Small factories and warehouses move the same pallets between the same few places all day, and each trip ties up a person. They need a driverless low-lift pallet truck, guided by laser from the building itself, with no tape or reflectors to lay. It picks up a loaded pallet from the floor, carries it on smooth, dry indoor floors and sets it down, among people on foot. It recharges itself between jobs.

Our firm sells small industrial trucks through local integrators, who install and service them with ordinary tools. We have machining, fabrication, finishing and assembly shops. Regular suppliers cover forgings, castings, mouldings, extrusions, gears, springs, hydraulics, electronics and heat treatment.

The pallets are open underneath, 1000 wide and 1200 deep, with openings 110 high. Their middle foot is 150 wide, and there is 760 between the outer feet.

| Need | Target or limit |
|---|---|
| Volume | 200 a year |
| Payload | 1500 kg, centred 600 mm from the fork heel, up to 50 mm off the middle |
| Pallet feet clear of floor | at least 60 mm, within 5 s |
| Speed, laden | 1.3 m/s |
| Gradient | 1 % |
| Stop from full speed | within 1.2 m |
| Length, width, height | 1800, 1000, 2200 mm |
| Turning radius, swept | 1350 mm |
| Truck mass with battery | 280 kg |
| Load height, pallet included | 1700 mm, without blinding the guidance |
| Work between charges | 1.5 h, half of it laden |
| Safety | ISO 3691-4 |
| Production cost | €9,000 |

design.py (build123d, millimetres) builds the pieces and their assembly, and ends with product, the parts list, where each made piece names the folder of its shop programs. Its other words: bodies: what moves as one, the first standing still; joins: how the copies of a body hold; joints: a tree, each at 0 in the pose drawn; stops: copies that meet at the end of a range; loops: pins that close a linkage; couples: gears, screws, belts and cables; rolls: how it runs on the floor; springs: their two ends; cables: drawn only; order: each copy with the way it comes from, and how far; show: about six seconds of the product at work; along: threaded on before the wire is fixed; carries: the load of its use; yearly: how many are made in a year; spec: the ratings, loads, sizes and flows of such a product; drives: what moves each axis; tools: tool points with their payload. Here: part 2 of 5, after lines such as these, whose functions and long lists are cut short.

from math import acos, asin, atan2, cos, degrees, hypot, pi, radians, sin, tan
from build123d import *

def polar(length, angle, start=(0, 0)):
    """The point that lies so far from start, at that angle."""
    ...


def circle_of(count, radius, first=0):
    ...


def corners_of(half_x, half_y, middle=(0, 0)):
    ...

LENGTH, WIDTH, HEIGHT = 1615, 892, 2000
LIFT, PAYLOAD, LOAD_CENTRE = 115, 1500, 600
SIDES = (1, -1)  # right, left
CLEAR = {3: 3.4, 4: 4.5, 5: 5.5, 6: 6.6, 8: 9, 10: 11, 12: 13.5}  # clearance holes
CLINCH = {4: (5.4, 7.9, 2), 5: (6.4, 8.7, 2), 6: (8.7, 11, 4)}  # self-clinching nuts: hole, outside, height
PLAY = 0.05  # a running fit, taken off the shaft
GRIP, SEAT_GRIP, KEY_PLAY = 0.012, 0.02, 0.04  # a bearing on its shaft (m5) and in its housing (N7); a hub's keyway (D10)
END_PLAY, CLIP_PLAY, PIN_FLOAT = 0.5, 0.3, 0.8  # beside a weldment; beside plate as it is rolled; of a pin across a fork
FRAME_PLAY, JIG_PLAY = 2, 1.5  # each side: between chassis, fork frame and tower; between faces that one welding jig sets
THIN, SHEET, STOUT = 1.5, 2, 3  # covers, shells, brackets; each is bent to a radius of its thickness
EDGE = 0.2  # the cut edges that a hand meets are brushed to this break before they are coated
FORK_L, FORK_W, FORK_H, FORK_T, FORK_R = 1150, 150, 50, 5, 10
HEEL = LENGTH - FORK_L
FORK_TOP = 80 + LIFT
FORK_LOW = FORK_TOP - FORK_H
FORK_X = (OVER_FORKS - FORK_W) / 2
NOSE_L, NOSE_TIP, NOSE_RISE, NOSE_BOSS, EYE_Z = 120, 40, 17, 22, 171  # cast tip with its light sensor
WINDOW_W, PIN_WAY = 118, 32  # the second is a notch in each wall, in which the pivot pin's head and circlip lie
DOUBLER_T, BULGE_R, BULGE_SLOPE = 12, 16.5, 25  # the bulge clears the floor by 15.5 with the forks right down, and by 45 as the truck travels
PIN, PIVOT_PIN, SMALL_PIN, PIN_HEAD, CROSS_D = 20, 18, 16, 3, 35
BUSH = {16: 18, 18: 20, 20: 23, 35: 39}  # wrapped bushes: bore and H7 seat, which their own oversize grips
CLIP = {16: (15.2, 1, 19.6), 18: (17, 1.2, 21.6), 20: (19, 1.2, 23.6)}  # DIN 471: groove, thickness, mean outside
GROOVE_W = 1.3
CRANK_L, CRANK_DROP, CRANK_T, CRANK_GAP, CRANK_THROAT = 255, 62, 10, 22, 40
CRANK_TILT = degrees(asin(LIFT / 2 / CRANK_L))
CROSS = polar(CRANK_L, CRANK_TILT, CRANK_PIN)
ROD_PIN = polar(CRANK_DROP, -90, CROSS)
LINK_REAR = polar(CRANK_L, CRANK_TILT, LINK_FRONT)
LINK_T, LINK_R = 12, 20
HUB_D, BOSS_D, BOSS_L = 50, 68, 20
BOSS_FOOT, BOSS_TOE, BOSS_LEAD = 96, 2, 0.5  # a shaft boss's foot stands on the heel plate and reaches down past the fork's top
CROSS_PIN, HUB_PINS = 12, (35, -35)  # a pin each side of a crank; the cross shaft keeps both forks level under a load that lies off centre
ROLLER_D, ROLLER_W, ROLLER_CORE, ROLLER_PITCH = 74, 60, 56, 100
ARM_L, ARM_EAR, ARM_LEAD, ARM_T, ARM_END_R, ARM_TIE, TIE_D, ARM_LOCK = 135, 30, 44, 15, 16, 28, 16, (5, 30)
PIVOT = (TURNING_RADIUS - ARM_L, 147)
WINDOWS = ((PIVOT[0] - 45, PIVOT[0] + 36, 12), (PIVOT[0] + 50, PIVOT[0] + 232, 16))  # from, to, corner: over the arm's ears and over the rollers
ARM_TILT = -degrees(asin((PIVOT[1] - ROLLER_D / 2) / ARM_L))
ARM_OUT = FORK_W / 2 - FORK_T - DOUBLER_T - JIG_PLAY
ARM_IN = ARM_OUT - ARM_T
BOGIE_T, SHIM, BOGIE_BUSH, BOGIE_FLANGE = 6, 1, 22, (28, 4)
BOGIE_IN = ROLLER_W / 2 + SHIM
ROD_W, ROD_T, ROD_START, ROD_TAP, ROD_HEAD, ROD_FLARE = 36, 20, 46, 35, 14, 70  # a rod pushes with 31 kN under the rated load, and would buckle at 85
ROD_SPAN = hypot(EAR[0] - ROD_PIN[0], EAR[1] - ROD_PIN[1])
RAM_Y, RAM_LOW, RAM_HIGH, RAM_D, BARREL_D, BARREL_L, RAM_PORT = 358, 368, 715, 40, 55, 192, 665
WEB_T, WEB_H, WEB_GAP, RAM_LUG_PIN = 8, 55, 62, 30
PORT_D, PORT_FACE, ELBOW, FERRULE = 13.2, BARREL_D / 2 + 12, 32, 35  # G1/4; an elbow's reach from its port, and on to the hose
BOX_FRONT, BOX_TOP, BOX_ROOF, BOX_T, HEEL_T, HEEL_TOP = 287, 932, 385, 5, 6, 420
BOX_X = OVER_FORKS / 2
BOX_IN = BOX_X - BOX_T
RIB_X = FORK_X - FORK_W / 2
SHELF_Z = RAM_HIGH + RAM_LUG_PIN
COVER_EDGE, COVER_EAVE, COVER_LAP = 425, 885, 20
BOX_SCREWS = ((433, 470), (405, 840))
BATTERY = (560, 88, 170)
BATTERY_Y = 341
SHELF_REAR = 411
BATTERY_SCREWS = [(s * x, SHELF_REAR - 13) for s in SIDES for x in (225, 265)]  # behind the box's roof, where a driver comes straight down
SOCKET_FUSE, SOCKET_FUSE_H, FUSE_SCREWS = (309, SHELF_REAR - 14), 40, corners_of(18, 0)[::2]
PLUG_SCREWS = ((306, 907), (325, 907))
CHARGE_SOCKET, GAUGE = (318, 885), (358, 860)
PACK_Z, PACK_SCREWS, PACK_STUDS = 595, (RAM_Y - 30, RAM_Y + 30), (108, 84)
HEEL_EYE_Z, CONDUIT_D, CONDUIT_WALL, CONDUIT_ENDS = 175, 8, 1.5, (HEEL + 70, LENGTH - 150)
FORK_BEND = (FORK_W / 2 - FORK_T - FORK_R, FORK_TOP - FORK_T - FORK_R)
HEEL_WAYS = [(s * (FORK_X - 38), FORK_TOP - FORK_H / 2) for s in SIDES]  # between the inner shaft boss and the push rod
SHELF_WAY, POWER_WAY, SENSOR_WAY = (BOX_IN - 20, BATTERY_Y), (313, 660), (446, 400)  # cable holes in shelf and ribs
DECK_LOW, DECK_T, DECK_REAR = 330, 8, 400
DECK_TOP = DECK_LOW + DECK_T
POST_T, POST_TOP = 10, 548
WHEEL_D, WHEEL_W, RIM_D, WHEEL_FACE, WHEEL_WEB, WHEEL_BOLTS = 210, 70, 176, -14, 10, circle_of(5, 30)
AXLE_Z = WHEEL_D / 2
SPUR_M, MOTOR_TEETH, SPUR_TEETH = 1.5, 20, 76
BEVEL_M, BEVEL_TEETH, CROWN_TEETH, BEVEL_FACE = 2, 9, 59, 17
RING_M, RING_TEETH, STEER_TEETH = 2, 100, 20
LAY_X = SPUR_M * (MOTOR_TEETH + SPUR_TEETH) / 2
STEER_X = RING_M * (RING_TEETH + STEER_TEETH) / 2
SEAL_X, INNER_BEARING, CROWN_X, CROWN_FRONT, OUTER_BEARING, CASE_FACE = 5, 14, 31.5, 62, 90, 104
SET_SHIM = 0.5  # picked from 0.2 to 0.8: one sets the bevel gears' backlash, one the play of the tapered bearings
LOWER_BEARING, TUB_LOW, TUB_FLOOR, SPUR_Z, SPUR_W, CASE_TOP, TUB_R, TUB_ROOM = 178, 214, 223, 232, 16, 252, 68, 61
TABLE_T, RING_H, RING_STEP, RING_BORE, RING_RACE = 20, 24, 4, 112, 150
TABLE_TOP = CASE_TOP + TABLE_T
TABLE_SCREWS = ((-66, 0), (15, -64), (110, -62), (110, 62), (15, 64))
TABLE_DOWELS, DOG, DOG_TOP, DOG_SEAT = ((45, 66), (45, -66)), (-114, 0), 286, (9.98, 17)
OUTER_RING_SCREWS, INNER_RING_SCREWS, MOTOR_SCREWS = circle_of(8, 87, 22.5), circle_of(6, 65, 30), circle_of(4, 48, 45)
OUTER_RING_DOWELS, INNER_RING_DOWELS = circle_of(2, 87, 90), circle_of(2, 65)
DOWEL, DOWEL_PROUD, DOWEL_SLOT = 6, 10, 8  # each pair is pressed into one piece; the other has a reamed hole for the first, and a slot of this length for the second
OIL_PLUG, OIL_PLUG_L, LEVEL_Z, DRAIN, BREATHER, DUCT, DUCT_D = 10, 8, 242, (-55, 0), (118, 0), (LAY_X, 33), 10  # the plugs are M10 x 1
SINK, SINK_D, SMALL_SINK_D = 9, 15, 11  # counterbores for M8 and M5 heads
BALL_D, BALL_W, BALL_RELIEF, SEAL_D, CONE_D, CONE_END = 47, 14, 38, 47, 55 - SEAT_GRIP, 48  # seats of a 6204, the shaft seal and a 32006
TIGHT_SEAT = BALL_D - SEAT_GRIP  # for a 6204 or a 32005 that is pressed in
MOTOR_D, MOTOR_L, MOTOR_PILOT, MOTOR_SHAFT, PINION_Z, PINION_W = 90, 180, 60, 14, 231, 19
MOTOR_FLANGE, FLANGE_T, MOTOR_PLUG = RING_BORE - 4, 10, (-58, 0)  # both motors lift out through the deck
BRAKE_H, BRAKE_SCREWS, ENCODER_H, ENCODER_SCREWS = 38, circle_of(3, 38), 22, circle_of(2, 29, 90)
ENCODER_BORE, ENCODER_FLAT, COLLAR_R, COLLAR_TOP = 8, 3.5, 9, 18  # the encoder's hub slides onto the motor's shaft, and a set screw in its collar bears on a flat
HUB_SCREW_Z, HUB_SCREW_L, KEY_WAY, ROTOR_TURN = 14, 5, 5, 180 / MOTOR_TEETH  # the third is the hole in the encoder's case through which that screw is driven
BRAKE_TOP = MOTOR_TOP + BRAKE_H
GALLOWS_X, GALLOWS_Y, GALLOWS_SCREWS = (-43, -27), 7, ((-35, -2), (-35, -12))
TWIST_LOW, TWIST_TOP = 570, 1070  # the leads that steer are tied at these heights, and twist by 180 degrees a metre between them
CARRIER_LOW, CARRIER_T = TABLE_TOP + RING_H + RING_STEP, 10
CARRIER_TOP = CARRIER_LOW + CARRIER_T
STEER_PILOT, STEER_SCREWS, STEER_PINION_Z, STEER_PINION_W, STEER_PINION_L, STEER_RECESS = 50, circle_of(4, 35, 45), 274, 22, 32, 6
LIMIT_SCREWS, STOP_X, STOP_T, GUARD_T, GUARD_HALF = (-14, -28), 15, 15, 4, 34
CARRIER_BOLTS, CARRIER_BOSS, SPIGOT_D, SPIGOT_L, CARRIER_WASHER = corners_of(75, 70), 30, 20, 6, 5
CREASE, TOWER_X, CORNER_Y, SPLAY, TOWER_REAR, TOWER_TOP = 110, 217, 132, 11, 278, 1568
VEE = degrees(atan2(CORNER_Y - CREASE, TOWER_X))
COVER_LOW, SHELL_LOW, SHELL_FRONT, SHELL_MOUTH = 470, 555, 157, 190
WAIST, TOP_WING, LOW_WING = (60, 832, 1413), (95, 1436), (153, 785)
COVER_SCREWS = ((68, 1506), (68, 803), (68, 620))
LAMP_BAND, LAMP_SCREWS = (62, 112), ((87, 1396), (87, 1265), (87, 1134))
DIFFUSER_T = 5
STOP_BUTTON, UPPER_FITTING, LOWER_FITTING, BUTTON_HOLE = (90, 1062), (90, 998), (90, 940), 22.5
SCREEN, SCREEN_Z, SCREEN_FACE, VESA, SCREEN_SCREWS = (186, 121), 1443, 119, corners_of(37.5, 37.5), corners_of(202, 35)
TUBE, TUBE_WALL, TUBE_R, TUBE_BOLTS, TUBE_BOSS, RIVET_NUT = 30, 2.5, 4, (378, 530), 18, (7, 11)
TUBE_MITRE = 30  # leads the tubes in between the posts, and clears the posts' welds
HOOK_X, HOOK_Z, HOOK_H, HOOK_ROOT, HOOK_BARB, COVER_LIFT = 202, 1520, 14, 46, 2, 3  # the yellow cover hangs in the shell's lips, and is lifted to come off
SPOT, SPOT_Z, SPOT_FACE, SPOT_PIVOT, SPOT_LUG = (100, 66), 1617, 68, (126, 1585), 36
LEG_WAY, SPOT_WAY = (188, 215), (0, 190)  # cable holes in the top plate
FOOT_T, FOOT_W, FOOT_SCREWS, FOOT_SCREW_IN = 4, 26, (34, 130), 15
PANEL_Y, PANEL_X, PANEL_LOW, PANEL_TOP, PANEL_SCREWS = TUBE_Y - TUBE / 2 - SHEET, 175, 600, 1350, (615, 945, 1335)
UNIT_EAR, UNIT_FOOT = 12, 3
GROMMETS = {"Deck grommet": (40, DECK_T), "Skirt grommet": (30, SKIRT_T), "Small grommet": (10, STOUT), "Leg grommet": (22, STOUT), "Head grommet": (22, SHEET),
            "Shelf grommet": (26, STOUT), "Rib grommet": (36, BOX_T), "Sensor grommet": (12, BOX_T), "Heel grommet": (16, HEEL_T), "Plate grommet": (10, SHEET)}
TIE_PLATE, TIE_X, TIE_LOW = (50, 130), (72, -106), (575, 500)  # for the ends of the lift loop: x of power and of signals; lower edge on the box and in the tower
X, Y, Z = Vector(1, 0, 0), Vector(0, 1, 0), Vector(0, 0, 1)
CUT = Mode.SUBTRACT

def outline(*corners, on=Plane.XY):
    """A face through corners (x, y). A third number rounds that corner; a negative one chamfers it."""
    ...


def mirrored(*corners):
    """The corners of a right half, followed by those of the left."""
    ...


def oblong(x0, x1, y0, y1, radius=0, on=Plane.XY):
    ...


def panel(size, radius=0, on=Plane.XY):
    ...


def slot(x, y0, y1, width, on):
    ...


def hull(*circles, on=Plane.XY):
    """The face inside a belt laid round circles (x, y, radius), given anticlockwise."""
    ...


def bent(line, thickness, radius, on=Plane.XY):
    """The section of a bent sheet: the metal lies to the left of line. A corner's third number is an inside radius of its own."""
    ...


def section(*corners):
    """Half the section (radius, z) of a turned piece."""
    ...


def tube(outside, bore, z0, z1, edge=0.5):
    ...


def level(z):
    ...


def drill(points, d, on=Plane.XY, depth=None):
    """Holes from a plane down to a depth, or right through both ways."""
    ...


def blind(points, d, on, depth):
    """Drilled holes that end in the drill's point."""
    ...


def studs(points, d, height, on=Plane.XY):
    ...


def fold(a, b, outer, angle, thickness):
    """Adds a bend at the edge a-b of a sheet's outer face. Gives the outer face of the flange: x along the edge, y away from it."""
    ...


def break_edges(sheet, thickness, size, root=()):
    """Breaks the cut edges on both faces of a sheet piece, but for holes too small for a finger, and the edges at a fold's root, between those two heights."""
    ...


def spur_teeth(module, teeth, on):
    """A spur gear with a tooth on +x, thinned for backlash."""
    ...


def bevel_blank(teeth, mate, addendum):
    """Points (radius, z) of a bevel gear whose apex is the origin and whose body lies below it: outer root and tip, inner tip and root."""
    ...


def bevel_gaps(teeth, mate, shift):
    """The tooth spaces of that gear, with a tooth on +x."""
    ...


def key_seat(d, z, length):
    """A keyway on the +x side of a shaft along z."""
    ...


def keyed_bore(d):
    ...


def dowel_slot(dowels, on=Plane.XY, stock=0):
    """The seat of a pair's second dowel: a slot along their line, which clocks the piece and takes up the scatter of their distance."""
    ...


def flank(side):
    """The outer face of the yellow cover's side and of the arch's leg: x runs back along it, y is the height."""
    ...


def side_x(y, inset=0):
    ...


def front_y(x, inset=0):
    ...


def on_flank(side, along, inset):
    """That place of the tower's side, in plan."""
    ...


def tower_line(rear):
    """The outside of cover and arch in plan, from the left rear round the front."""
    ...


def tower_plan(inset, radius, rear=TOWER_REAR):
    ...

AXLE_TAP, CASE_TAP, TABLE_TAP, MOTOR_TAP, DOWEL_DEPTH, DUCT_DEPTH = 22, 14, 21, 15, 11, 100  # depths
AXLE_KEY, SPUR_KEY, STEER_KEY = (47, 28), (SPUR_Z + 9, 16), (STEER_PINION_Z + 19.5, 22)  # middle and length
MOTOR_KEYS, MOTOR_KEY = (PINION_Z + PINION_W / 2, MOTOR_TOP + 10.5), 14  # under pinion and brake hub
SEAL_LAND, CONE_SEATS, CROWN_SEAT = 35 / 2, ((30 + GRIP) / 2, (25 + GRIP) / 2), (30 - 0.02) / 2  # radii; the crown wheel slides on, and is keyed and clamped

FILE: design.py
def make_wheel_shaft():
    with BuildPart() as shaft:  # z runs along the axle from the wheel's middle
        flange, end, (inner, outer) = WHEEL_FACE + 12, OUTER_BEARING + 14.5, CONE_SEATS
        revolve(section((0, WHEEL_FACE - 8), ((HUB_BORE - PLAY) / 2, WHEEL_FACE - 8, -1), ((HUB_BORE - PLAY) / 2, WHEEL_FACE), (39.5, WHEEL_FACE, -0.5), (39.5, flange, -0.5), (SEAL_LAND, flange),
                        (SEAL_LAND, INNER_BEARING, -1), (inner, INNER_BEARING), (inner, CROWN_X - SET_SHIM), (CROWN_SEAT, CROWN_X),
                        (CROWN_SEAT, OUTER_BEARING - 1, -1), (outer, OUTER_BEARING - 1), (outer, end, -1), (0, end)))
        drill(WHEEL_BOLTS, 8)
        blind([(0, 0)], 8, level(end), AXLE_TAP)
        key_seat(30, *AXLE_KEY)
    return shaft.part


HUB_PAD, HUB_BORE = 41, 30


def hub_section(stock=0):
    """With stock: the casting, drafted from the middle of its web."""
    half, web, rim, edge = WHEEL_W / 2, WHEEL_FACE - WHEEL_WEB, RIM_D / 2, 0 if stock else -0.5
    bore, crest = 0 if stock else HUB_BORE / 2, [(rim + stock + 1.5, WHEEL_FACE - WHEEL_WEB / 2)] * bool(stock)
    return section((bore, web - stock, edge), (HUB_PAD - stock / 10, web - stock), (HUB_PAD + 0.15, web + 1.5), (rim - 9, web + 1.5, 4), (rim - 7.5, -half), *[(rim - 7.3, -half - stock)] * bool(stock),
                   (rim + stock, -half - stock, edge), *crest, (rim + stock, half + stock, edge), *[(rim - 6.8, half + stock)] * bool(stock), (rim - 7, half), (rim - 9, WHEEL_FACE - 1.5, 4),
                   (HUB_PAD + 0.15, WHEEL_FACE - 1.5), (HUB_PAD - stock / 10, WHEEL_FACE + stock), (bore, WHEEL_FACE + stock, edge))


def make_wheel_hub():
    with BuildPart() as hub:
        revolve(hub_section())
        drill(WHEEL_BOLTS, CLEAR[8])
    return hub.part


def tread(outside, core, width, shoulder):
    with BuildPart() as tyre:
        revolve(section((core / 2, -width / 2), (outside / 2, -width / 2, shoulder), (outside / 2, width / 2, shoulder), (core / 2, width / 2)))
    return tyre.part


def make_drive_tyre():
    return tread(WHEEL_D, RIM_D, WHEEL_W - 2, 6)


def make_crown_wheel():
    with BuildPart() as crown:  # the apex is the origin
        root, tip, toe, heel = bevel_blank(CROWN_TEETH, BEVEL_TEETH, 0.45)
        hub, back, front = CROWN_X - LAY_X, -19, CROWN_FRONT - LAY_X
        revolve(section((0, hub), (20, hub, -1), (20, back), (root[0], back, -1), root, tip, toe, heel, (24, heel[1]), (22, front), (0, front)))
        add(bevel_gaps(CROWN_TEETH, BEVEL_TEETH, -0.5), mode=CUT)
        keyed_bore(30)
    return crown.part


def make_bevel_pinion():
    with BuildPart() as pinion:  # the apex is the origin, the shaft hangs below it
        root, tip, toe, heel = bevel_blank(BEVEL_TEETH, CROWN_TEETH, 1.35)
        collar, end, seat = AXLE_Z - LOWER_BEARING, AXLE_Z - CASE_TOP - 14, (20 + GRIP) / 2
        revolve(section((0, heel[1]), heel, toe, tip, (root[0] + 1, root[1] - 0.6), (root[0] + 1, -62), (13.5, -67), (13.5, collar), (seat, collar), (seat, end, -1), (0, end)))
        add(bevel_gaps(BEVEL_TEETH, CROWN_TEETH, 0.5), mode=CUT)
        key_seat(20, AXLE_Z - SPUR_KEY[0], SPUR_KEY[1])
    return pinion.part


def make_axle_spacer():
    with BuildPart() as spacer:
        revolve(section((15.1, 0, -0.3), (17.5, 0, -0.3), (17.5, OUTER_BEARING - CROWN_FRONT, -0.3), (15.1, OUTER_BEARING - CROWN_FRONT, -0.3)))
    return spacer.part


def make_pinion_spacer():
    with BuildPart() as spacer:  # faced to suit, for 0.05 to 0.15 of end play
        revolve(tube(27, 20.2, 0, SPUR_Z - LOWER_BEARING - 14, 0.3))
    return spacer.part


SPUR_HOLES, SPUR_HOLE_D = circle_of(5, 33, 36), 20


def make_spur_wheel():
    with BuildPart() as wheel:
        extrude(spur_teeth(SPUR_M, SPUR_TEETH, Plane.XY), SPUR_W)
        studs([(0, 0)], 28, CASE_TOP - SPUR_Z)
        drill(SPUR_HOLES, SPUR_HOLE_D)
        keyed_bore(20)
    return wheel.part


def make_motor_pinion():
    with BuildPart() as pinion:
        extrude(spur_teeth(SPUR_M, MOTOR_TEETH, Plane.XY), PINION_W)
        keyed_bore(MOTOR_SHAFT)
    return pinion.part


def make_steering_pinion():
    with BuildPart() as pinion:
        extrude(spur_teeth(RING_M, STEER_TEETH, Plane.XY), STEER_PINION_W)
        studs([(0, 0)], 28, STEER_PINION_L)
        drill([(0, 0)], 22, level(STEER_RECESS), STEER_RECESS)
        keyed_bore(MOTOR_SHAFT)
    return pinion.part


TABLE_PLAN = [(*DOG, 12), (0, 0, 100), (*TABLE_SCREWS[2], 11), (LAY_X, 0, TUB_R), (*TABLE_SCREWS[3], 11), (0, 0, 100)]


def make_turntable():
    with BuildPart() as table:
        top, under = level(TABLE_T), Plane((0, 0, 0), x_dir=X, z_dir=-Z)
        extrude(hull(*TABLE_PLAN), TABLE_T)
        drill([(0, 0)], MOTOR_PILOT)
        drill([(LAY_X, 0)], TIGHT_SEAT, under, BALL_W)
        drill([(LAY_X, 0)], BALL_RELIEF, under, BALL_W + 2)
        drill(TABLE_SCREWS, CLEAR[8])
        drill(TABLE_SCREWS, SINK_D, top, SINK)
        blind(MOTOR_SCREWS, 6, top, MOTOR_TAP)
        drill(OUTER_RING_SCREWS, 8)
        drill([TABLE_DOWELS[0], OUTER_RING_DOWELS[0]], DOWEL)
        extrude(dowel_slot(TABLE_DOWELS), DOWEL_DEPTH, mode=CUT)
        extrude(dowel_slot(OUTER_RING_DOWELS, top), -DOWEL_DEPTH, mode=CUT)
        drill([BREATHER], OIL_PLUG)
        blind([DOG], DOG_SEAT[0], top, DOG_SEAT[1])
    return table.part


def make_toothed_ring():
    with BuildPart() as ring:
        race = RING_RACE / 2 + 0.1
        extrude(spur_teeth(RING_M, RING_TEETH, Plane.XY), RING_H)
        revolve(section((0, 0), (race, 0), (race, 10), (race + 3, 14), (race, 18), (race, RING_H), (0, RING_H)), mode=CUT)
        drill(OUTER_RING_SCREWS, CLEAR[8])
        drill(OUTER_RING_SCREWS, 14, level(RING_H), SINK)
        drill(OUTER_RING_DOWELS, DOWEL)
    return ring.part


def make_inner_ring():
    with BuildPart() as ring:
        race, top = RING_RACE / 2, RING_H + RING_STEP
        revolve(section((RING_BORE / 2, RING_STEP, -1), (race, RING_STEP), (race, 10), (race + 3, 14), (race, 18), (race, top, -0.5), (RING_BORE / 2, top, -1)))
        drill(INNER_RING_SCREWS, 8)
        drill(INNER_RING_DOWELS, DOWEL)
    return ring.part


def make_carrier(stock=0):
    with BuildPart() as carrier:  # stock: left in the motor's pilot, which is bored after welding, when the dowels' seats are cut too
        edge, (bolt_x, bolt_y) = -DOG[0], CARRIER_BOLTS[0]
        half = [(STEER_X + 22, 24, 22), (35, edge, 12), (-35, edge, 12), (-bolt_x, bolt_y, 25)]
        extrude(hull(*half, *[(x, -y, r) for x, y, r in reversed(half)]), CARRIER_T)
        drill([(0, 0)], RING_BORE)
        drill(CARRIER_BOLTS, SPIGOT_D + 0.2)
        drill([(STEER_X, 0)], STEER_PILOT - 2 * stock)
        drill(INNER_RING_SCREWS, CLEAR[8])
        if not stock:
            drill(INNER_RING_DOWELS[:1], DOWEL)
            extrude(dowel_slot(INNER_RING_DOWELS), CARRIER_T, mode=CUT)
        drill([(STEER_X + x, y) for x, y in STEER_SCREWS], 5)
        drill([(x, s * edge) for x in LIMIT_SCREWS for s in SIDES], 4)
    return carrier.part


def make_carrier_boss():
    with BuildPart() as boss:  # z = 0 stands on the carrier; its spigots lie in the carrier and the deck
        r, high = SPIGOT_D / 2, DECK_LOW - CARRIER_TOP
        revolve(section((0, -SPIGOT_L), (r, -SPIGOT_L, -1), (r, 0), (CARRIER_BOSS / 2, 0, -0.5), (CARRIER_BOSS / 2, high, -0.5), (r, high), (r, high + SPIGOT_L, -1), (0, high + SPIGOT_L)))
        drill([(0, 0)], 12)
    return boss.part


def make_steering_stop():
    with BuildPart() as stop:
        extrude(oblong(0, 16, 0, 22), STOP_T)
    return stop.part


def make_pinion_guard():
    with BuildPart() as guard:  # covers the steering pinion and both of its nips
        mouth, back = RING_M * (RING_TEETH + 2) / 2, STEER_X + GUARD_HALF
        extrude(bent([(mouth, -GUARD_HALF), (back, -GUARD_HALF), (back, GUARD_HALF), (mouth, GUARD_HALF)], GUARD_T, GUARD_T, level(STEER_PINION_Z)), CARRIER_LOW - STEER_PINION_Z)
    return guard.part


def make_traction_stator():
    with BuildPart() as stator:  # z = 0 is the flange
        r, can, pilot = MOTOR_FLANGE / 2, MOTOR_D / 2, (MOTOR_PILOT - PLAY) / 2
        revolve(section((8.55, -3), (pilot, -3, -0.5), (pilot, 0), (r, 0, -1), (r, FLANGE_T, -0.5), (can, FLANGE_T), (can, MOTOR_L, -1), (8.55, MOTOR_L),
                        (8.55, MOTOR_L - 16), (28, MOTOR_L - 16), (28, 16), (8.55, 16)))
        drill(MOTOR_SCREWS, 12, level(MOTOR_L), MOTOR_L - FLANGE_T)  # flutes for the screws and their driver
        drill(MOTOR_SCREWS, CLEAR[6])
        drill(BRAKE_SCREWS, 5, level(MOTOR_L), 12)
        extrude(oblong(MOTOR_PLUG[0], 2 - can, -9, 9, on=level(MOTOR_L - 38)), 20)
        studs([MOTOR_PLUG], 22, 40, level(MOTOR_L - 40))  # power socket, angled upward
        drill([MOTOR_PLUG], 16, level(MOTOR_L), 8)
    return stator.part


def make_traction_rotor():
    with BuildPart() as rotor:
        end, top = PINION_Z - TABLE_TOP + 0.5, MOTOR_L + BRAKE_H
        shoulder, stub = PINION_Z + PINION_W - TABLE_TOP, (ENCODER_BORE - 0.02) / 2
        revolve(section((0, end), (MOTOR_SHAFT / 2, end, -0.5), (MOTOR_SHAFT / 2, shoulder), (8.5, shoulder), (8.5, 16.1), (14, 16.1), (14, 30), (27, 30), (27, MOTOR_L - 30), (14, MOTOR_L - 30),
                        (14, MOTOR_L - 16.1), (8.5, MOTOR_L - 16.1), (8.5, MOTOR_L), (7, MOTOR_L), (7, top - 4), (stub, top - 4), (stub, top + COLLAR_TOP, -0.5), (0, top + COLLAR_TOP)))
        extrude(oblong(-stub, stub, ENCODER_FLAT, ENCODER_BORE, on=level(top + COLLAR_TOP)), 2 * (HUB_SCREW_Z - COLLAR_TOP), mode=CUT)
        drill([(0, 0)], 5, Plane((0, 0, end), z_dir=-Z), 14)
        for z in MOTOR_KEYS:
            key_seat(MOTOR_SHAFT, z - TABLE_TOP, MOTOR_KEY)
    return rotor.part


def make_brake():
    with BuildPart() as brake:
        revolve(section((12, 0), (45, 0, -0.5), (45, 5), (43, 5), (43, 16), (45, 16), (45, BRAKE_H, -1), (12, BRAKE_H), (12, 12.2), (32, 12.2), (32, 4.8), (12, 4.8)))
        drill(BRAKE_SCREWS, CLEAR[5])
        drill(ENCODER_SCREWS, 3, level(BRAKE_H), 9)
        drill(GALLOWS_SCREWS, 4, level(BRAKE_H), 9)
        extrude(bent([(-44, 22), (-52, 22), (-52, BRAKE_H + 40)], 4, 2, Plane.YZ), 7, both=True)  # hand release, to push a dead truck
    return brake.part


def make_brake_disc():
    with BuildPart() as disc:
        revolve(section((7, 1), (11, 1), (11, 5), (31, 5), (31, 12), (11, 12), (11, 20), (7, 20)))
        keyed_bore(MOTOR_SHAFT)
    return disc.part


def make_encoder():
    with BuildPart() as encoder:
        extrude(slot(0, -34, 34, 12, Plane.XY), 2)
        revolve(section((0, 0), (24, 0), (24, ENCODER_H, 2), (0, ENCODER_H)))
        revolve(section((0, 0), (6.1, 0), (6.1, 7.9), (18, 7.9), (18, 10.1), (COLLAR_R + 0.1, 10.1), (COLLAR_R + 0.1, COLLAR_TOP + 1), (0, COLLAR_TOP + 1)), mode=CUT)
        drill([(0, 0)], KEY_WAY, Plane((0, 0, HUB_SCREW_Z), z_dir=-Y.rotate(Axis.Z, ROTOR_TURN)), 30)
        drill(ENCODER_SCREWS, CLEAR[3])
    return encoder.part


def make_encoder_disc():
    with BuildPart() as disc:
        bore = ENCODER_BORE / 2
        revolve(section((bore, 1, -0.5), (6, 1), (6, 8), (17, 8), (17, 10), (COLLAR_R, 10), (COLLAR_R, COLLAR_TOP), (bore, COLLAR_TOP)))
        drill([(0, 0)], 3, Plane((0, COLLAR_R, HUB_SCREW_Z), z_dir=Y), COLLAR_R)
    return disc.part


def make_cable_gallows():
    with BuildPart() as gallows:  # stands on the brake; the leads that steer are tied to it on the steering axis
        (left, right), tie, face = GALLOWS_X, TWIST_LOW - BRAKE_TOP, Plane.XZ.offset(-GALLOWS_Y)
        extrude(bent([(-19, 0), (GALLOWS_Y + STOUT, 0), (GALLOWS_Y + STOUT, 20)], STOUT, STOUT, Plane.YZ.offset(left)), right - left)
        extrude(outline((left, 20), (right, 20), (right, 32, 10), (23, tie - 14, 8), (23, tie + 14, 5), (-23, tie + 14, 5), (left, 50, 10), on=face), -STOUT)
        for s in SIDES:
            extrude(slot(s * 15, tie - 6, tie + 6, 4, face), -STOUT, mode=CUT)
        drill(GALLOWS_SCREWS, CLEAR[4])
    return gallows.part


def make_steering_motor():
    with BuildPart() as motor:  # z = 0 is the gearbox's flange
        extrude(panel((62, 62), 5), 8)
        studs([(0, 0)], STEER_PILOT - PLAY, 3, level(-3))
        studs([(0, 0)], 58, 76)
        extrude(panel((58, 58), -16, level(76)), 95)
        studs([(0, 0)], 52, 28, level(171))  # encoder
        revolve(section((0, -3), (8.55, -3), (8.55, 20), (20, 20), (20, 36), (0, 36)), mode=CUT)
        drill(STEER_SCREWS, CLEAR[5])
        drill(corners_of(11, 0)[::2], 12, level(199), 6)  # power and encoder sockets
    return motor.part


def make_steering_output():
    with BuildPart() as output:
        end, shoulder = STEER_PINION_Z + STEER_RECESS + 0.5 - CARRIER_TOP, STEER_PINION_Z + STEER_PINION_L - CARRIER_TOP
        revolve(section((0, end), (MOTOR_SHAFT / 2, end, -0.5), (MOTOR_SHAFT / 2, shoulder), (8.5, shoulder), (8.5, 20.1), (19.9, 20.1), (19.9, 35.9), (0, 35.9)))
        drill([(0, 0)], 5, Plane((0, 0, end), z_dir=-Z), 14)
        key_seat(MOTOR_SHAFT, STEER_KEY[0] - CARRIER_TOP, STEER_KEY[1])
    return output.part


def make_limit_switch():
    with BuildPart() as switch:
        extrude(oblong(-36, 4, -8, 8, 2), 12)
        drill([(x, 0) for x in LIMIT_SCREWS], CLEAR[4])
        drill([(x, 0) for x in LIMIT_SCREWS], 8, level(12), 4.5)
    return switch.part


# ---------------------------------------------------------------- Fork frame
def make_fork(margin=0, edge=EDGE):
    with BuildPart() as fork:  # margin: left round the windows, to be milled after bending
        half, end = FORK_W / 2, LENGTH - NOSE_L
        extrude(bent([(half, FORK_LOW), (half, FORK_TOP), (-half, FORK_TOP), (-half, FORK_LOW)], FORK_T, FORK_R, Plane.XZ.offset(-end)), end - HEEL)
        extrude(slot(PIVOT[0], PIVOT[1] - PIN_WAY, PIVOT[1] + PIN_WAY / 2, PIN_WAY, Plane.YZ), FORK_W, both=True, mode=CUT)
        for y0, y1, corner in WINDOWS:
            extrude(oblong(margin - WINDOW_W / 2, WINDOW_W / 2 - margin, y0 + margin, y1 - margin, corner, level(FORK_TOP)), -FORK_T, mode=CUT)
        break_edges(fork, FORK_T, edge)
    return fork.part


def make_doubler():
    with BuildPart() as doubler:
        top = FORK_BEND[1]
        y, apex = PIVOT[0], PIVOT[1] - BULGE_R / cos(radians(BULGE_SLOPE))
        run = (FORK_LOW - apex) / tan(radians(BULGE_SLOPE))
        extrude(outline((y - 80, FORK_LOW), (y - run, FORK_LOW, 20), (y, apex, BULGE_R), (y + run, FORK_LOW, 20), (y + 200, FORK_LOW), (y + 200, FORK_LOW + 15), (y + 80, top), (y - 50, top),
                        (y - 80, FORK_LOW + 15)), DOUBLER_T)
        drill([PIVOT], PIVOT_PIN)
    return doubler.part


def make_conduit():
    with BuildPart() as conduit:  # keeps a tip sensor's lead off the rod and rollers
        revolve(tube(CONDUIT_D, CONDUIT_D - 2 * CONDUIT_WALL, *CONDUIT_ENDS, 0))
    return conduit.part


def nose_body(wall, length):
    """The solid of a fork's nose, less a wall; z = 0 is the fork's top."""
    with BuildPart() as body:
        taper = (FORK_W / 2 - NOSE_TIP) / NOSE_L
        half = FORK_W / 2 - wall * hypot(1, taper)
        extrude(outline(*mirrored((half + 30 * taper, -30), (half - length * taper, length, 25 - 2 * wall)), on=level(-wall)), -2 * FORK_H)
        fillet(body.edges().group_by(Axis.Z)[-1].sort_by(Axis.Y)[1:], FORK_R + FORK_T - wall)
    return body.part


def nose_limits():
    return outline((0, 0), (0, -FORK_H), (NOSE_L + 10, -FORK_H + NOSE_RISE * (1 + 10 / NOSE_L)), (NOSE_L + 10, 10), (0, 10), on=Plane.YZ)


def make_fork_nose():
    with BuildPart() as nose:
        add(nose_body(0, NOSE_L))
        add(nose_body(FORK_T, NOSE_L - NOSE_BOSS), mode=CUT)
        extrude(nose_limits(), FORK_W, both=True, mode=Mode.INTERSECT)
        drill([(0, EYE_Z - FORK_TOP)], 12, Plane.XZ)
    return nose.part


def box_side(fittings, edge):
    with BuildPart() as side:
        extrude(outline((BOX_FRONT, FORK_LOW, 5), (HEEL, FORK_LOW), (HEEL, HEEL_TOP), (COVER_EDGE + COVER_LAP, HEEL_TOP), (BOX_ROOF + COVER_LAP + 6, BOX_TOP - 24),
                        (BOX_ROOF - 4, BOX_TOP), (BOX_FRONT, BOX_TOP, 2)), BOX_T)
        drill([CROSS], 36)
        drill(BOX_SCREWS, 5)
        if fittings:
            drill(fittings, 16.5)
        break_edges(side, BOX_T, edge)
    return side.part


def make_right_box_side(edge=EDGE):
    return box_side([CHARGE_SOCKET, GAUGE], edge)


def make_left_box_side(edge=EDGE):
    return box_side([], edge)


def make_rib(edge=EDGE):
    with BuildPart() as rib:
        front, rear = BOX_FRONT + SHEET, HEEL - HEEL_T
        extrude(outline((340, FORK_LOW), (rear, FORK_LOW), (rear, 560, 20), (405, SHELF_Z), (front, SHELF_Z), (front, 300, 20)), BOX_T)
        drill([CROSS], BUSH[CROSS_D] + 1)
        drill([ROD_PIN], 24)
        drill([LINK_REAR], PIN)
        drill([(y, PACK_Z) for y in PACK_SCREWS], CLEAR[8])
        drill([(RAM_Y, PACK_Z)], 24)
        drill([POWER_WAY], GROMMETS["Rib grommet"][0])
        drill([SENSOR_WAY], GROMMETS["Sensor grommet"][0])
        extrude(oblong(330, 420, 320, 470, 30), BOX_T, mode=CUT)
        break_edges(rib, BOX_T, edge)
    return rib.part


def make_link_pad():
    with BuildPart() as pad:
        revolve(tube(44, PIN, 0, BOX_T, 0))
    return pad.part


def make_shaft_boss(stock=0):
    """Lies on a rib or box side; its foot keeps it square to the shaft. z = 0 faces the crank. stock: left in the bush's seat, which is bored."""
    with BuildPart() as boss:
        toes = [(HEEL - HEEL_T - CROSS[0] - BOSS_TOE, -s * (BOSS_FOOT / 2 - BOSS_TOE), BOSS_TOE) for s in SIDES]
        extrude(hull((0, 0, BOSS_D / 2), *toes), BOSS_L)
        drill([(0, 0)], BUSH[CROSS_D] - 2 * stock)
        if not stock:
            chamfer(boss.faces().sort_by(Axis.Z)[0].inner_wires()[0].edges(), BOSS_LEAD)
    return boss.part


def make_heel_plate(edge=EDGE):
    with BuildPart() as plate:
        notch = FORK_TOP - FORK_T + 2
        extrude(outline(*mirrored((FORK_X - 24, FORK_LOW), (FORK_X - 24, notch, 8), (FORK_X + 24, notch, 8), (FORK_X + 24, FORK_LOW), (BOX_IN, FORK_LOW), (BOX_IN, HEEL_TOP))), HEEL_T)
        drill(HEEL_WAYS, GROMMETS["Heel grommet"][0])
        drill([(0, HEEL_EYE_Z)], 12)
        break_edges(plate, HEEL_T, edge)
    return plate.part


def make_box_front(edge=EDGE):
    with BuildPart() as front:
        extrude(bent([(BOX_ROOF, BOX_TOP), (BOX_FRONT, BOX_TOP), (BOX_FRONT, DECK_LOW + 5)], SHEET, SHEET, Plane.YZ), BOX_IN, both=True)
        extrude(oblong(-RIB_X, RIB_X, 0, SHELF_Z - WEB_H, 10, Plane.XZ), -HEEL, mode=CUT)  # the chassis reaches in here
        drill(PLUG_SCREWS, CLEAR[4], Plane.XZ)
        break_edges(front, SHEET, edge)
    return front.part


def make_shelf():
    with BuildPart() as shelf:
        extrude(oblong(-BOX_IN, BOX_IN, BOX_FRONT + SHEET, SHELF_REAR), STOUT)
        drill(BATTERY_SCREWS, CLINCH[6][0])
        drill([(SOCKET_FUSE[0] + x, SOCKET_FUSE[1] + y) for x, y in FUSE_SCREWS], 4)
        drill([SHELF_WAY], GROMMETS["Shelf grommet"][0])
    return shelf.part


def make_upper_web():
    with BuildPart() as web:
        extrude(oblong(-RIB_X, RIB_X, 0, WEB_H), WEB_T)
    return web.part


def make_tie_plate():
    with BuildPart() as plate:  # cable ties go through its slots
        extrude(oblong(-TIE_PLATE[0] / 2, TIE_PLATE[0] / 2, 0, TIE_PLATE[1], 5), STOUT)
        for x in (-16, 0, 16):
            for z in (10, 32):
                extrude(slot(x, z, z + 12, 4, Plane.XY), STOUT, mode=CUT)
    return plate.part


def make_box_cover(edge=EDGE):
    with BuildPart() as cover:
        x, rear = BOX_X + THIN, HEEL + THIN
        eave = COVER_EAVE - 2
        extrude(bent([(x, BOX_ROOF), (x, rear), (-x, rear), (-x, BOX_ROOF)], THIN, THIN, level(HEEL_TOP)), BOX_TOP - HEEL_TOP)
        extrude(outline((COVER_EDGE, HEEL_TOP), (rear, HEEL_TOP), (rear, eave), (rear - 5, eave), (rear - 5, COVER_EAVE + 3), (BOX_ROOF, BOX_TOP), on=Plane.YZ), WIDTH, both=True, mode=Mode.INTERSECT)
        half, run, rise = x - 5, rear - BOX_ROOF, BOX_TOP - COVER_EAVE
        top = fold(Vector(half, rear, eave), Vector(-half, rear, eave), Y, degrees(atan2(run, rise)), THIN)
        length, wide = round(hypot(run, rise)) - 3, BOX_X - 0.3 - half
        extrude(outline((0, 0), (2 * half, 0), (2 * half, 3), (2 * half + wide, 3), (2 * half + wide, length), (-wide, length), (-wide, 3), (0, 3), on=top), -THIN)
        drill(BOX_SCREWS, CLEAR[5], Plane.YZ)
        break_edges(cover, THIN, edge, (eave - 0.1, eave + 0.1))
    return cover.part


def make_battery():
    with BuildPart() as battery:
        extrude(panel(BATTERY[:2], 4), BATTERY[2])
        extrude(oblong(-BATTERY[0] / 2, BATTERY[0] / 2, 0, SHELF_REAR - BATTERY_Y - 2, 4), STOUT)
        drill([(x, y - BATTERY_Y) for x, y in BATTERY_SCREWS], CLEAR[6])
        for s in SIDES:
            extrude(oblong(s * 90, s * 210, 110, 140, 10, Plane.XZ.offset(-BATTERY[1] / 2)), 15, mode=CUT)  # hand holds
    return battery.part


def make_socket_fuse():
    with BuildPart() as holder:
        extrude(panel((46, 22), 3), UNIT_FOOT)
        extrude(panel((24, 22), 2), SOCKET_FUSE_H)
        drill(FUSE_SCREWS, CLEAR[4])
    return holder.part


PLUG_HOLES = [(s * (PLUG_SCREWS[1][0] - PLUG_SCREWS[0][0]) / 2, 0) for s in SIDES]


def make_battery_plug():
    with BuildPart() as plug:
        extrude(oblong(-18, 18, -72, 14, 2), 16)
        drill(PLUG_HOLES, 4)
    return plug.part


def make_power_pack():
    with BuildPart() as pack:  # z = 0 is the manifold's middle, x = 0 its mounting face
        extrude(oblong(0, 100, -46, 46, 3, level(-25)), 50)
        studs([(52, 0)], 80, 108, level(25))  # motor
        rear = Plane((0, 46, 0), x_dir=-X, z_dir=Y)  # all that is serviced faces the box cover
        studs([(-52, z) for z in PACK_STUDS], 6, 14, rear.offset(-8))  # the motor's terminals
        studs([(52, 0)], 92, 145, level(-170))  # tank
        studs([(-82, 0)], 32, 32, rear)  # lowering solenoid
        studs([(-20, 0)], 19, 22, rear)  # relief valve
        studs([(-52, -42)], 20, 32, rear.offset(-6))
        studs([(52, 72)], 24, 60, level(-55))  # filler and breather, upright and above the oil
        drill([(y - RAM_Y, 0) for y in PACK_SCREWS], 8, Plane((0, 0, 0), x_dir=Y, z_dir=-X), 18)
        drill([(0, 0)], PORT_D, Plane((0, 0, 0), z_dir=-X), 12)  # G1/4 port
    return pack.part


def ram_eye(length, toward):
    half = CRANK_GAP / 2 - END_PLAY
    extrude(outline((-20, -20 * toward, 20), (20, -20 * toward, 20), (20, length * toward), (-20, length * toward), on=Plane.YZ), half, both=True)
    drill([(0, 0)], PIN, Plane.YZ)


def make_ram_barrel():
    with BuildPart() as barrel:  # hangs from the fork frame, so that its hose doesn't flex
        mouth = -BARREL_L
        ram_eye(32, -1)
        revolve(section((0, -30), (BARREL_D / 2, -30, -2), (BARREL_D / 2, mouth + 24), (29, mouth + 22), (29, mouth, -1), (RAM_D / 2, mouth), (RAM_D / 2, mouth + 22), (22.5, mouth + 22),
                        (22.5, -42), (0, -42)))
        port = Plane((-PORT_FACE, 0, RAM_PORT - RAM_HIGH), z_dir=-X)
        studs([(0, 0)], 22, 15, port.offset(-15))
        drill([(0, 0)], PORT_D, port, 11)  # G1/4 port
        drill([(0, 0)], 6, port, 20)
    return barrel.part


def make_ram_plunger():
    with BuildPart() as plunger:
        end, r = RAM_HIGH - 42 - LIFT - RAM_LOW, (RAM_D - PLAY) / 2
        ram_eye(32, 1)
        revolve(section((0, 30), (r, 30, -1), (r, end - 13), (22.4, end - 13), (22.4, end), (0, end)))
    return plunger.part

def make_hose_end():
    with BuildPart() as end:  # z = 0 is the port's face, and the ferrule points to +x
        with BuildSketch():
            RegularPolygon(19 / 2, 6, major_radius=False)
        extrude(amount=14)
        studs([(0, 0)], PORT_D, 10, level(-10))
        studs([(0, 0)], 14, ELBOW)
        mouth = Plane((FERRULE, 0, ELBOW), z_dir=X)
        studs([(0, 0)], 16, FERRULE + 8, mouth.offset(-FERRULE - 8))
        drill([(0, 0)], 6, level(ELBOW), ELBOW + 10)
        drill([(0, 0)], 6.4, mouth, FERRULE + 4)
        drill([(0, 0)], 12, mouth, 20)
    return end.part


# ---------------------------------------------------------------- Linkage and rollers
def make_crank_plate():
    with BuildPart() as plate:  # the cross shaft is the origin
        front, low = polar(-CRANK_L, CRANK_TILT), (0, -CRANK_DROP)
        extrude(hull((*front, 21), (0, 0, 35)), CRANK_T)
        extrude(hull((*low, 19), (0, 0, 34), (*polar(-30, CRANK_TILT), 25)), CRANK_T)
        fillet(plate.edges().filter_by(Axis.Z).sort_by_distance((-40, -40))[0], CRANK_THROAT)
        drill([(0, 0)], HUB_D + 0.2)
        drill([front], PIN)
        drill([low], SMALL_PIN)
    return plate.part


HUB_HALF = BOX_IN - BOSS_L - JIG_PLAY - FORK_X
CROSS_HALF, CROSS_GROUND = BOX_IN - 2.5, CROSS_D - 0.25  # the four bosses are welded on one mandrel, which holds them in line to 0.2
HUB_SEAT = CROSS_GROUND + PLAY
SHAFT_PINS = [s * FORK_X + x for s in SIDES for x in HUB_PINS]


def make_crank_hub():
    with BuildPart() as hub:
        revolve(tube(HUB_D, HUB_SEAT, -HUB_HALF, HUB_HALF))
        drill([(0, z) for z in HUB_PINS], CROSS_PIN, Plane.YZ)
    return hub.part


def make_cross_shaft():
    with BuildPart() as shaft:
        r = CROSS_GROUND / 2
        revolve(section((0, -CROSS_HALF), (r, -CROSS_HALF, -0.5), (r, CROSS_HALF, -0.5), (0, CROSS_HALF)))
        drill([(0, z) for z in SHAFT_PINS], CROSS_PIN, Plane.YZ)
    return shaft.part


def make_upper_link():
    with BuildPart() as link:
        extrude(hull((0, 0, LINK_R), (CRANK_L, 0, LINK_R)), LINK_T)
        drill([(0, 0), (CRANK_L, 0)], BUSH[PIN])
    return link.part


def rod_blank():
    """One piece of plate; z runs from the crank's pin to the arm's. Its head fills the arm, so the ear pin is borne right beside the cheeks."""
    with BuildPart() as blank:
        head = ARM_IN - END_PLAY
        extrude(outline(*mirrored((ROD_W / 2, ROD_START), (ROD_W / 2, ROD_SPAN - ROD_FLARE, 60), (head, ROD_SPAN - ROD_HEAD, 10), (head, ROD_SPAN + ROD_HEAD, 3)), on=Plane.XZ), ROD_T / 2, both=True)
    return blank.part


def make_push_rod():
    with BuildPart() as rod:
        add(rod_blank())
        break_edges(rod, ROD_T, EDGE)
        drill([(0, ROD_SPAN)], SMALL_PIN, Plane.YZ)
        blind([(0, 0)], 16, Plane((0, 0, ROD_START), z_dir=-Z), ROD_TAP)
    return rod.part


def make_rod_end():
    with BuildPart() as end:
        revolve(section((0, 16), (8, 16), (8, 66, -1), (0, 66)))
        studs([(0, 0)], 42, 15, Plane.YZ.offset(-7.5))
        studs([(0, 0)], 24, 21, Plane.YZ.offset(-10.5))
        drill([(0, 0)], SMALL_PIN, Plane.YZ)
    return end.part


def make_arm_cheek(locked=True):
    with BuildPart() as plate:  # the pivot is the origin, x runs to the bogie
        ear = polar(ARM_EAR, ARM_LEAD - ARM_TILT)
        extrude(hull((0, 0, BULGE_R), (ARM_L, 0, ARM_END_R), (*ear, ARM_END_R)), ARM_T)
        drill([(0, 0)], BUSH[PIVOT_PIN])
        drill([ear], BUSH[SMALL_PIN])
        drill([(ARM_L, 0)], SMALL_PIN)
        if locked:
            drill([(ARM_L, ARM_T / 2)], ARM_LOCK[0], Plane.XZ)
    return plate.part


def make_arm_tie():
    with BuildPart() as tie:
        Cylinder(TIE_D / 2, 2 * ARM_IN)
    return tie.part


def make_bogie_plate():
    with BuildPart() as plate:
        half = ROLLER_PITCH / 2
        extrude(hull((half, 0, 19), (0, 0, 23), (-half, 0, 19), (0, 0, 23)), BOGIE_T)
        drill([(half, 0), (-half, 0)], PIN)
        drill([(0, 0)], BOGIE_BUSH)
    return plate.part


def make_bogie_bush():
    with BuildPart() as sleeve:  # its flange lies on z = 0 and keeps the bogie off the arm's cheek
        bore, seat, flange, high = SMALL_PIN / 2, BOGIE_BUSH / 2, BOGIE_FLANGE[0] / 2, BOGIE_FLANGE[1]
        revolve(section((bore, -BOGIE_T, -0.3), (seat, -BOGIE_T, -0.5), (seat, 0), (flange, 0), (flange, high, -0.3), (bore, high, -0.3)))
    return sleeve.part


def make_roller_core():
    with BuildPart() as core:
        half, seat, outside, floor = ROLLER_W / 2, TIGHT_SEAT / 2, ROLLER_CORE / 2, ROLLER_W / 2 - BALL_W
        revolve(section((seat, -half, -0.5), (outside, -half, -0.5), (outside, half, -0.5), (seat, half, -0.5), (seat, floor), (21, floor), (21, -floor), (seat, -floor)))
    return core.part


def make_roller_tyre():
    return tread(ROLLER_D, ROLLER_CORE, ROLLER_W - 2, 3)


CRANK_GRIP, LINK_GRIP, PIVOT_GRIP = CRANK_GAP + 2 * CRANK_T, POST_T + 2 * FRAME_PLAY + LINK_T, FORK_W - 2 * FORK_T
EAR_HALF = ARM_OUT + JIG_PLAY - PIN_FLOAT  # the doublers shut the ear pin in
# Each pin: diameter, its two ends, where its circlips lie, whether it has a head on z = 0
PINS = {"Crank pin": (PIN, -CRANK_GRIP - 5, 0, [-CRANK_GRIP - END_PLAY - CLIP[PIN][1]], True),
        "Link pin": (PIN, -LINK_GRIP - 5, 0, [-LINK_GRIP - END_PLAY - CLIP[PIN][1]], True),
        "Rod pin": (SMALL_PIN, -CRANK_GRIP - 5, 0, [-CRANK_GRIP - END_PLAY - CLIP[SMALL_PIN][1]], True),
        "Pivot pin": (PIVOT_PIN, -PIVOT_GRIP - 5, 0, [-PIVOT_GRIP - PIN_FLOAT - CLIP[PIVOT_PIN][1]], True),
        "Ear pin": (SMALL_PIN, -EAR_HALF, EAR_HALF, [], False),
        "Bogie pin": (SMALL_PIN, -ARM_OUT, ARM_OUT, [], False),
        "Roller axle": (PIN, JIG_PLAY - ARM_IN, ARM_IN - JIG_PLAY, [-BOGIE_IN - BOGIE_T - CLIP_PLAY - CLIP[PIN][1], BOGIE_IN + BOGIE_T + CLIP_PLAY], False)}


def pin_radius(name):
    return round((PINS[name][0] - (0.01 if name == "Roller axle" else PLAY)) / 2, 3)


def pin(name):
    d, low, high, clips, headed = PINS[name]
    r, (groove, width, _) = pin_radius(name), CLIP[d]
    with BuildPart() as piece:
        end = [(r, 0), (d / 2 + 3, 0), (d / 2 + 3, PIN_HEAD, -0.5), (0, PIN_HEAD)] if headed else [(r, high, -0.5), (0, high)]
        revolve(section((0, low), (r, low, -0.5), *end))
        for z in clips:
            revolve(tube(d + 2, groove, z + (width - GROOVE_W) / 2, z + (width + GROOVE_W) / 2, 0), mode=CUT)
    return piece.part


def make_crank_pin():
    return pin("Crank pin")


def make_link_pin():
    return pin("Link pin")


def make_rod_pin():
    return pin("Rod pin")


def make_pivot_pin():
    return pin("Pivot pin")


def make_ear_pin():
    return pin("Ear pin")


def make_bogie_pin():
    with BuildPart() as piece:
        add(pin("Bogie pin"))
        drill([(0, ARM_IN + ARM_T / 2)], ARM_LOCK[0], Plane.YZ)
    return piece.part


def make_roller_axle():
    return pin("Roller axle")


# ---------------------------------------------------------------- Tower
def make_tower_shell():
    with BuildPart() as shell:
        line = mirrored((SHELL_MOUTH, SHELL_FRONT), (side_x(SHELL_FRONT, THIN), SHELL_FRONT), (side_x(TOWER_REAR, THIN), TOWER_REAR))
        extrude(bent(line, SHEET, SHEET, level(SHELL_LOW)), TOWER_TOP - SHELL_LOW)
        for s in SIDES:
            wall = flank(s).offset(10)
            drill(COVER_SCREWS, CLINCH[5][0], wall, 20)
            drill(LAMP_SCREWS, CLEAR[3], wall, 20)
            drill([STOP_BUTTON, UPPER_FITTING, LOWER_FITTING], BUTTON_HOLE, wall, 20)
            for (along, high), (_, low) in zip(LAMP_SCREWS, LAMP_SCREWS[1:]):
                extrude(slot(along, low + 10, high - 10, 12, wall), -20, mode=CUT)
        drill([(x, SCREEN_Z + z) for x, z in SCREEN_SCREWS], CLINCH[4][0], Plane.XZ.offset(1 - SHELL_FRONT), 4)
        for s in SIDES:
            extrude(oblong(s * HOOK_X - 3, s * HOOK_X + 3, HOOK_Z, HOOK_Z + HOOK_H + 2 * COVER_LIFT, 1, Plane.XZ.offset(-SHELL_FRONT)), -SHEET, mode=CUT)
    return shell.part


def make_tower_tube():
    with BuildPart() as post:
        extrude(panel((TUBE, TUBE), TUBE_R, level(DECK_TOP)), TOWER_TOP - DECK_TOP)
        extrude(panel((TUBE - 2 * TUBE_WALL,) * 2, TUBE_R - TUBE_WALL), TOWER_TOP, mode=CUT)
        drill([(0, z) for z in TUBE_BOLTS], TUBE_BOSS, Plane.YZ)
        drill([(0, z) for z in PANEL_SCREWS], RIVET_NUT[0], Plane.XZ)
        extrude(outline((-TUBE / 2, DECK_TOP), (TUBE / 2, DECK_TOP), (TUBE / 2, DECK_TOP + TUBE * tan(radians(TUBE_MITRE))), on=Plane.XZ), TUBE, both=True, mode=CUT)
    return post.part


def make_tube_boss():
    with BuildPart() as boss:  # solid metal for a tower bolt to clamp
        revolve(tube(TUBE_BOSS, 10, -TUBE / 2, TUBE / 2, 0))
    return boss.part


def make_tower_shim():
    with BuildPart() as shim:  # picked from 1 to 3 to fill the gap and set the tower upright
        extrude(panel((TUBE, TUBE), 2), FRAME_PLAY)
        extrude(oblong(-CLEAR[10] / 2, TUBE, -CLEAR[10] / 2, CLEAR[10] / 2, CLEAR[10] / 2), FRAME_PLAY, mode=CUT)
    return shim.part


FOOT_HOLES = [on_flank(s, along, FOOT_SCREW_IN) for s in SIDES for along in FOOT_SCREWS]
LEG_WAYS = [(s * LEG_WAY[0], LEG_WAY[1]) for s in SIDES]


def make_tower_top(edge=EDGE):
    with BuildPart() as top:
        extrude(tower_plan(0, 3), STOUT)
        drill(FOOT_HOLES, CLINCH[6][0])
        drill([(0, SPOT_PIVOT[0])], CLINCH[5][0])
        drill(LEG_WAYS, GROMMETS["Leg grommet"][0])
        drill([SPOT_WAY], GROMMETS["Small grommet"][0])
        break_edges(top, STOUT, edge)
    return top.part


def make_front_cover(edge=EDGE):
    with BuildPart() as cover:
        top, rear = TOWER_TOP - COVER_LIFT, on_flank(1, LOW_WING[0], 0)[1]
        extrude(bent(tower_line(rear), THIN, THIN, level(COVER_LOW)), top - COVER_LOW)
        for s in SIDES:
            wall, far = flank(s).offset(10), LOW_WING[0] + 5
            extrude(outline((far, LOW_WING[1] - 3), (WAIST[0], WAIST[1], 5), (WAIST[0], WAIST[2], 5), (*TOP_WING, 5), (TOP_WING[0], TOWER_TOP), (far, TOWER_TOP), on=wall), -20, mode=CUT)
            drill(COVER_SCREWS, CLEAR[5], wall, 20)
        extrude(oblong(-SCREEN[0] / 2 - 1, SCREEN[0] / 2 + 1, SCREEN_Z - SCREEN[1] / 2 - COVER_LIFT, SCREEN_Z + SCREEN[1] / 2 + 1, 2, Plane.XZ), -SHELL_FRONT, mode=CUT)
        break_edges(cover, THIN, edge)
    return cover.part


def make_cover_hook():
    with BuildPart() as hook:  # the origin lies on the lower edge of the lip's slot
        root, barb = (front_y(HOOK_X, THIN) - SHELL_FRONT) * cos(radians(VEE)), SHEET + 1
        extrude(outline((root, -HOOK_ROOT), (root + 4, -HOOK_ROOT), (-4, 0, 3), (barb, 0), (barb, -HOOK_BARB), (barb + 3, -HOOK_BARB, 1), (barb + 12, HOOK_H / 2, 2), (barb + 3, HOOK_H, 3), (root, HOOK_H)), SHEET)
    return hook.part


def make_diffuser():
    with BuildPart() as diffuser:
        front, rear = LAMP_BAND
        extrude(outline((front, WAIST[2] - 3, 2), (TOP_WING[0] + 2, TOP_WING[1] - 3, 2), (rear, TOP_WING[1] - 3, 2), (rear, 1100, 2), (front, 1120, 2)), DIFFUSER_T)
        drill(LAMP_SCREWS, CLEAR[3])
    return diffuser.part


LAMP_HOLES = [(0, z - LAMP_SCREWS[1][1]) for _, z in LAMP_SCREWS]


def make_light_bar():
    with BuildPart() as bar:
        extrude(panel((18, 2 * LAMP_HOLES[0][1] + 20), 2), -10)
        drill(LAMP_HOLES, 3, depth=8)
    return bar.part


def make_screen_bracket():
    with BuildPart() as bracket:
        extrude(panel((2 * SCREEN_SCREWS[0][0] + 18, 100), 5), SHEET)
        drill(SCREEN_SCREWS + VESA, CLEAR[4])
        drill([(0, 0)], 30)
        for s in SIDES:
            extrude(oblong(s * 65, s * 175, -28, 28, 10), SHEET, mode=CUT)
    return bracket.part


def make_screen_bezel():
    with BuildPart() as screen:  # z = 0 is its back, with VESA 75 holes
        depth = SHELL_FRONT - SHEET - SCREEN_FACE
        extrude(panel((SCREEN[0] - 10, SCREEN[1] - 10), 3), depth - 6)
        extrude(panel(SCREEN, 2, level(depth - 6)), 6)
        extrude(panel((158, 84), 1, level(depth)), -2, mode=CUT)
        drill(VESA, 4, Plane((0, 0, 0), z_dir=-Z), 9)
    return screen.part


def make_screen_glass():
    with BuildPart() as glass:
        extrude(panel((158, 84), 1, level(SHELL_FRONT - SHEET - SCREEN_FACE - 2)), 1.2)
    return glass.part


def panel_fitting(d, behind, *head):
    """A fitting with its thread through a panel at z = 0, and this section in front of it."""
    revolve(section((0, -behind), (d / 2 - 1.5, -behind), (d / 2 - 1.5, -14), (d / 2, -14), (d / 2, 0), *head))


def make_stop_button():
    with BuildPart() as button:
        panel_fitting(22, 42, (14.5, 0), (14.5, 8, -1), (12, 8), (12, 11), (15, 11), (15, 22), (19, 25), (19, 30, 3), (0, 31))
    return button.part


def make_key_switch():
    with BuildPart() as switch:
        panel_fitting(22, 42, (14.5, 0), (14.5, 6), (9, 13), (0, 13))
        extrude(outline((-4, 12), (4, 12), (4, 19), (12, 23, 3), (12, 40, 7), (-12, 40, 7), (-12, 23, 3), (-4, 19), on=Plane.YZ), 1.2, both=True)
        drill([(0, 34)], 5, Plane.YZ)
    return switch.part


def make_start_button():
    with BuildPart() as button:
        panel_fitting(22, 36, (12.5, 0), (12.5, 3, -1), (9, 3), (9, 4.5, 1), (0, 4.5))
    return button.part


def make_service_socket():
    with BuildPart() as socket:  # with its cap on a strap
        panel_fitting(22, 26, (15, 0), (15, 4), (11, 4), (11, 7), (13, 7), (13, 19, -1), (0, 19))
        extrude(bent([(14, 2), (23, 2), (23, 16), (6, 38), (0, 38)], 2, 2, Plane.YZ), 3, both=True)
    return socket.part


def make_charge_socket():
    with BuildPart() as socket:
        panel_fitting(16, 22, (10, 0), (10, 3), (0, 3))
        extrude(panel((20, 40), 4), 5)
    return socket.part


def make_battery_switch():
    with BuildPart() as switch:
        panel_fitting(16, 22, (10, 0), (10, 3, -1), (7, 3), (7, 4.5, 1), (0, 4.5))
    return switch.part


def make_panel_nut(d=22):
    with BuildPart() as nut:
        with BuildSketch():
            RegularPolygon(d / 2 + 2.5, 6, major_radius=False)
            Circle(d / 2, mode=CUT)
        extrude(amount=4)
    return nut.part
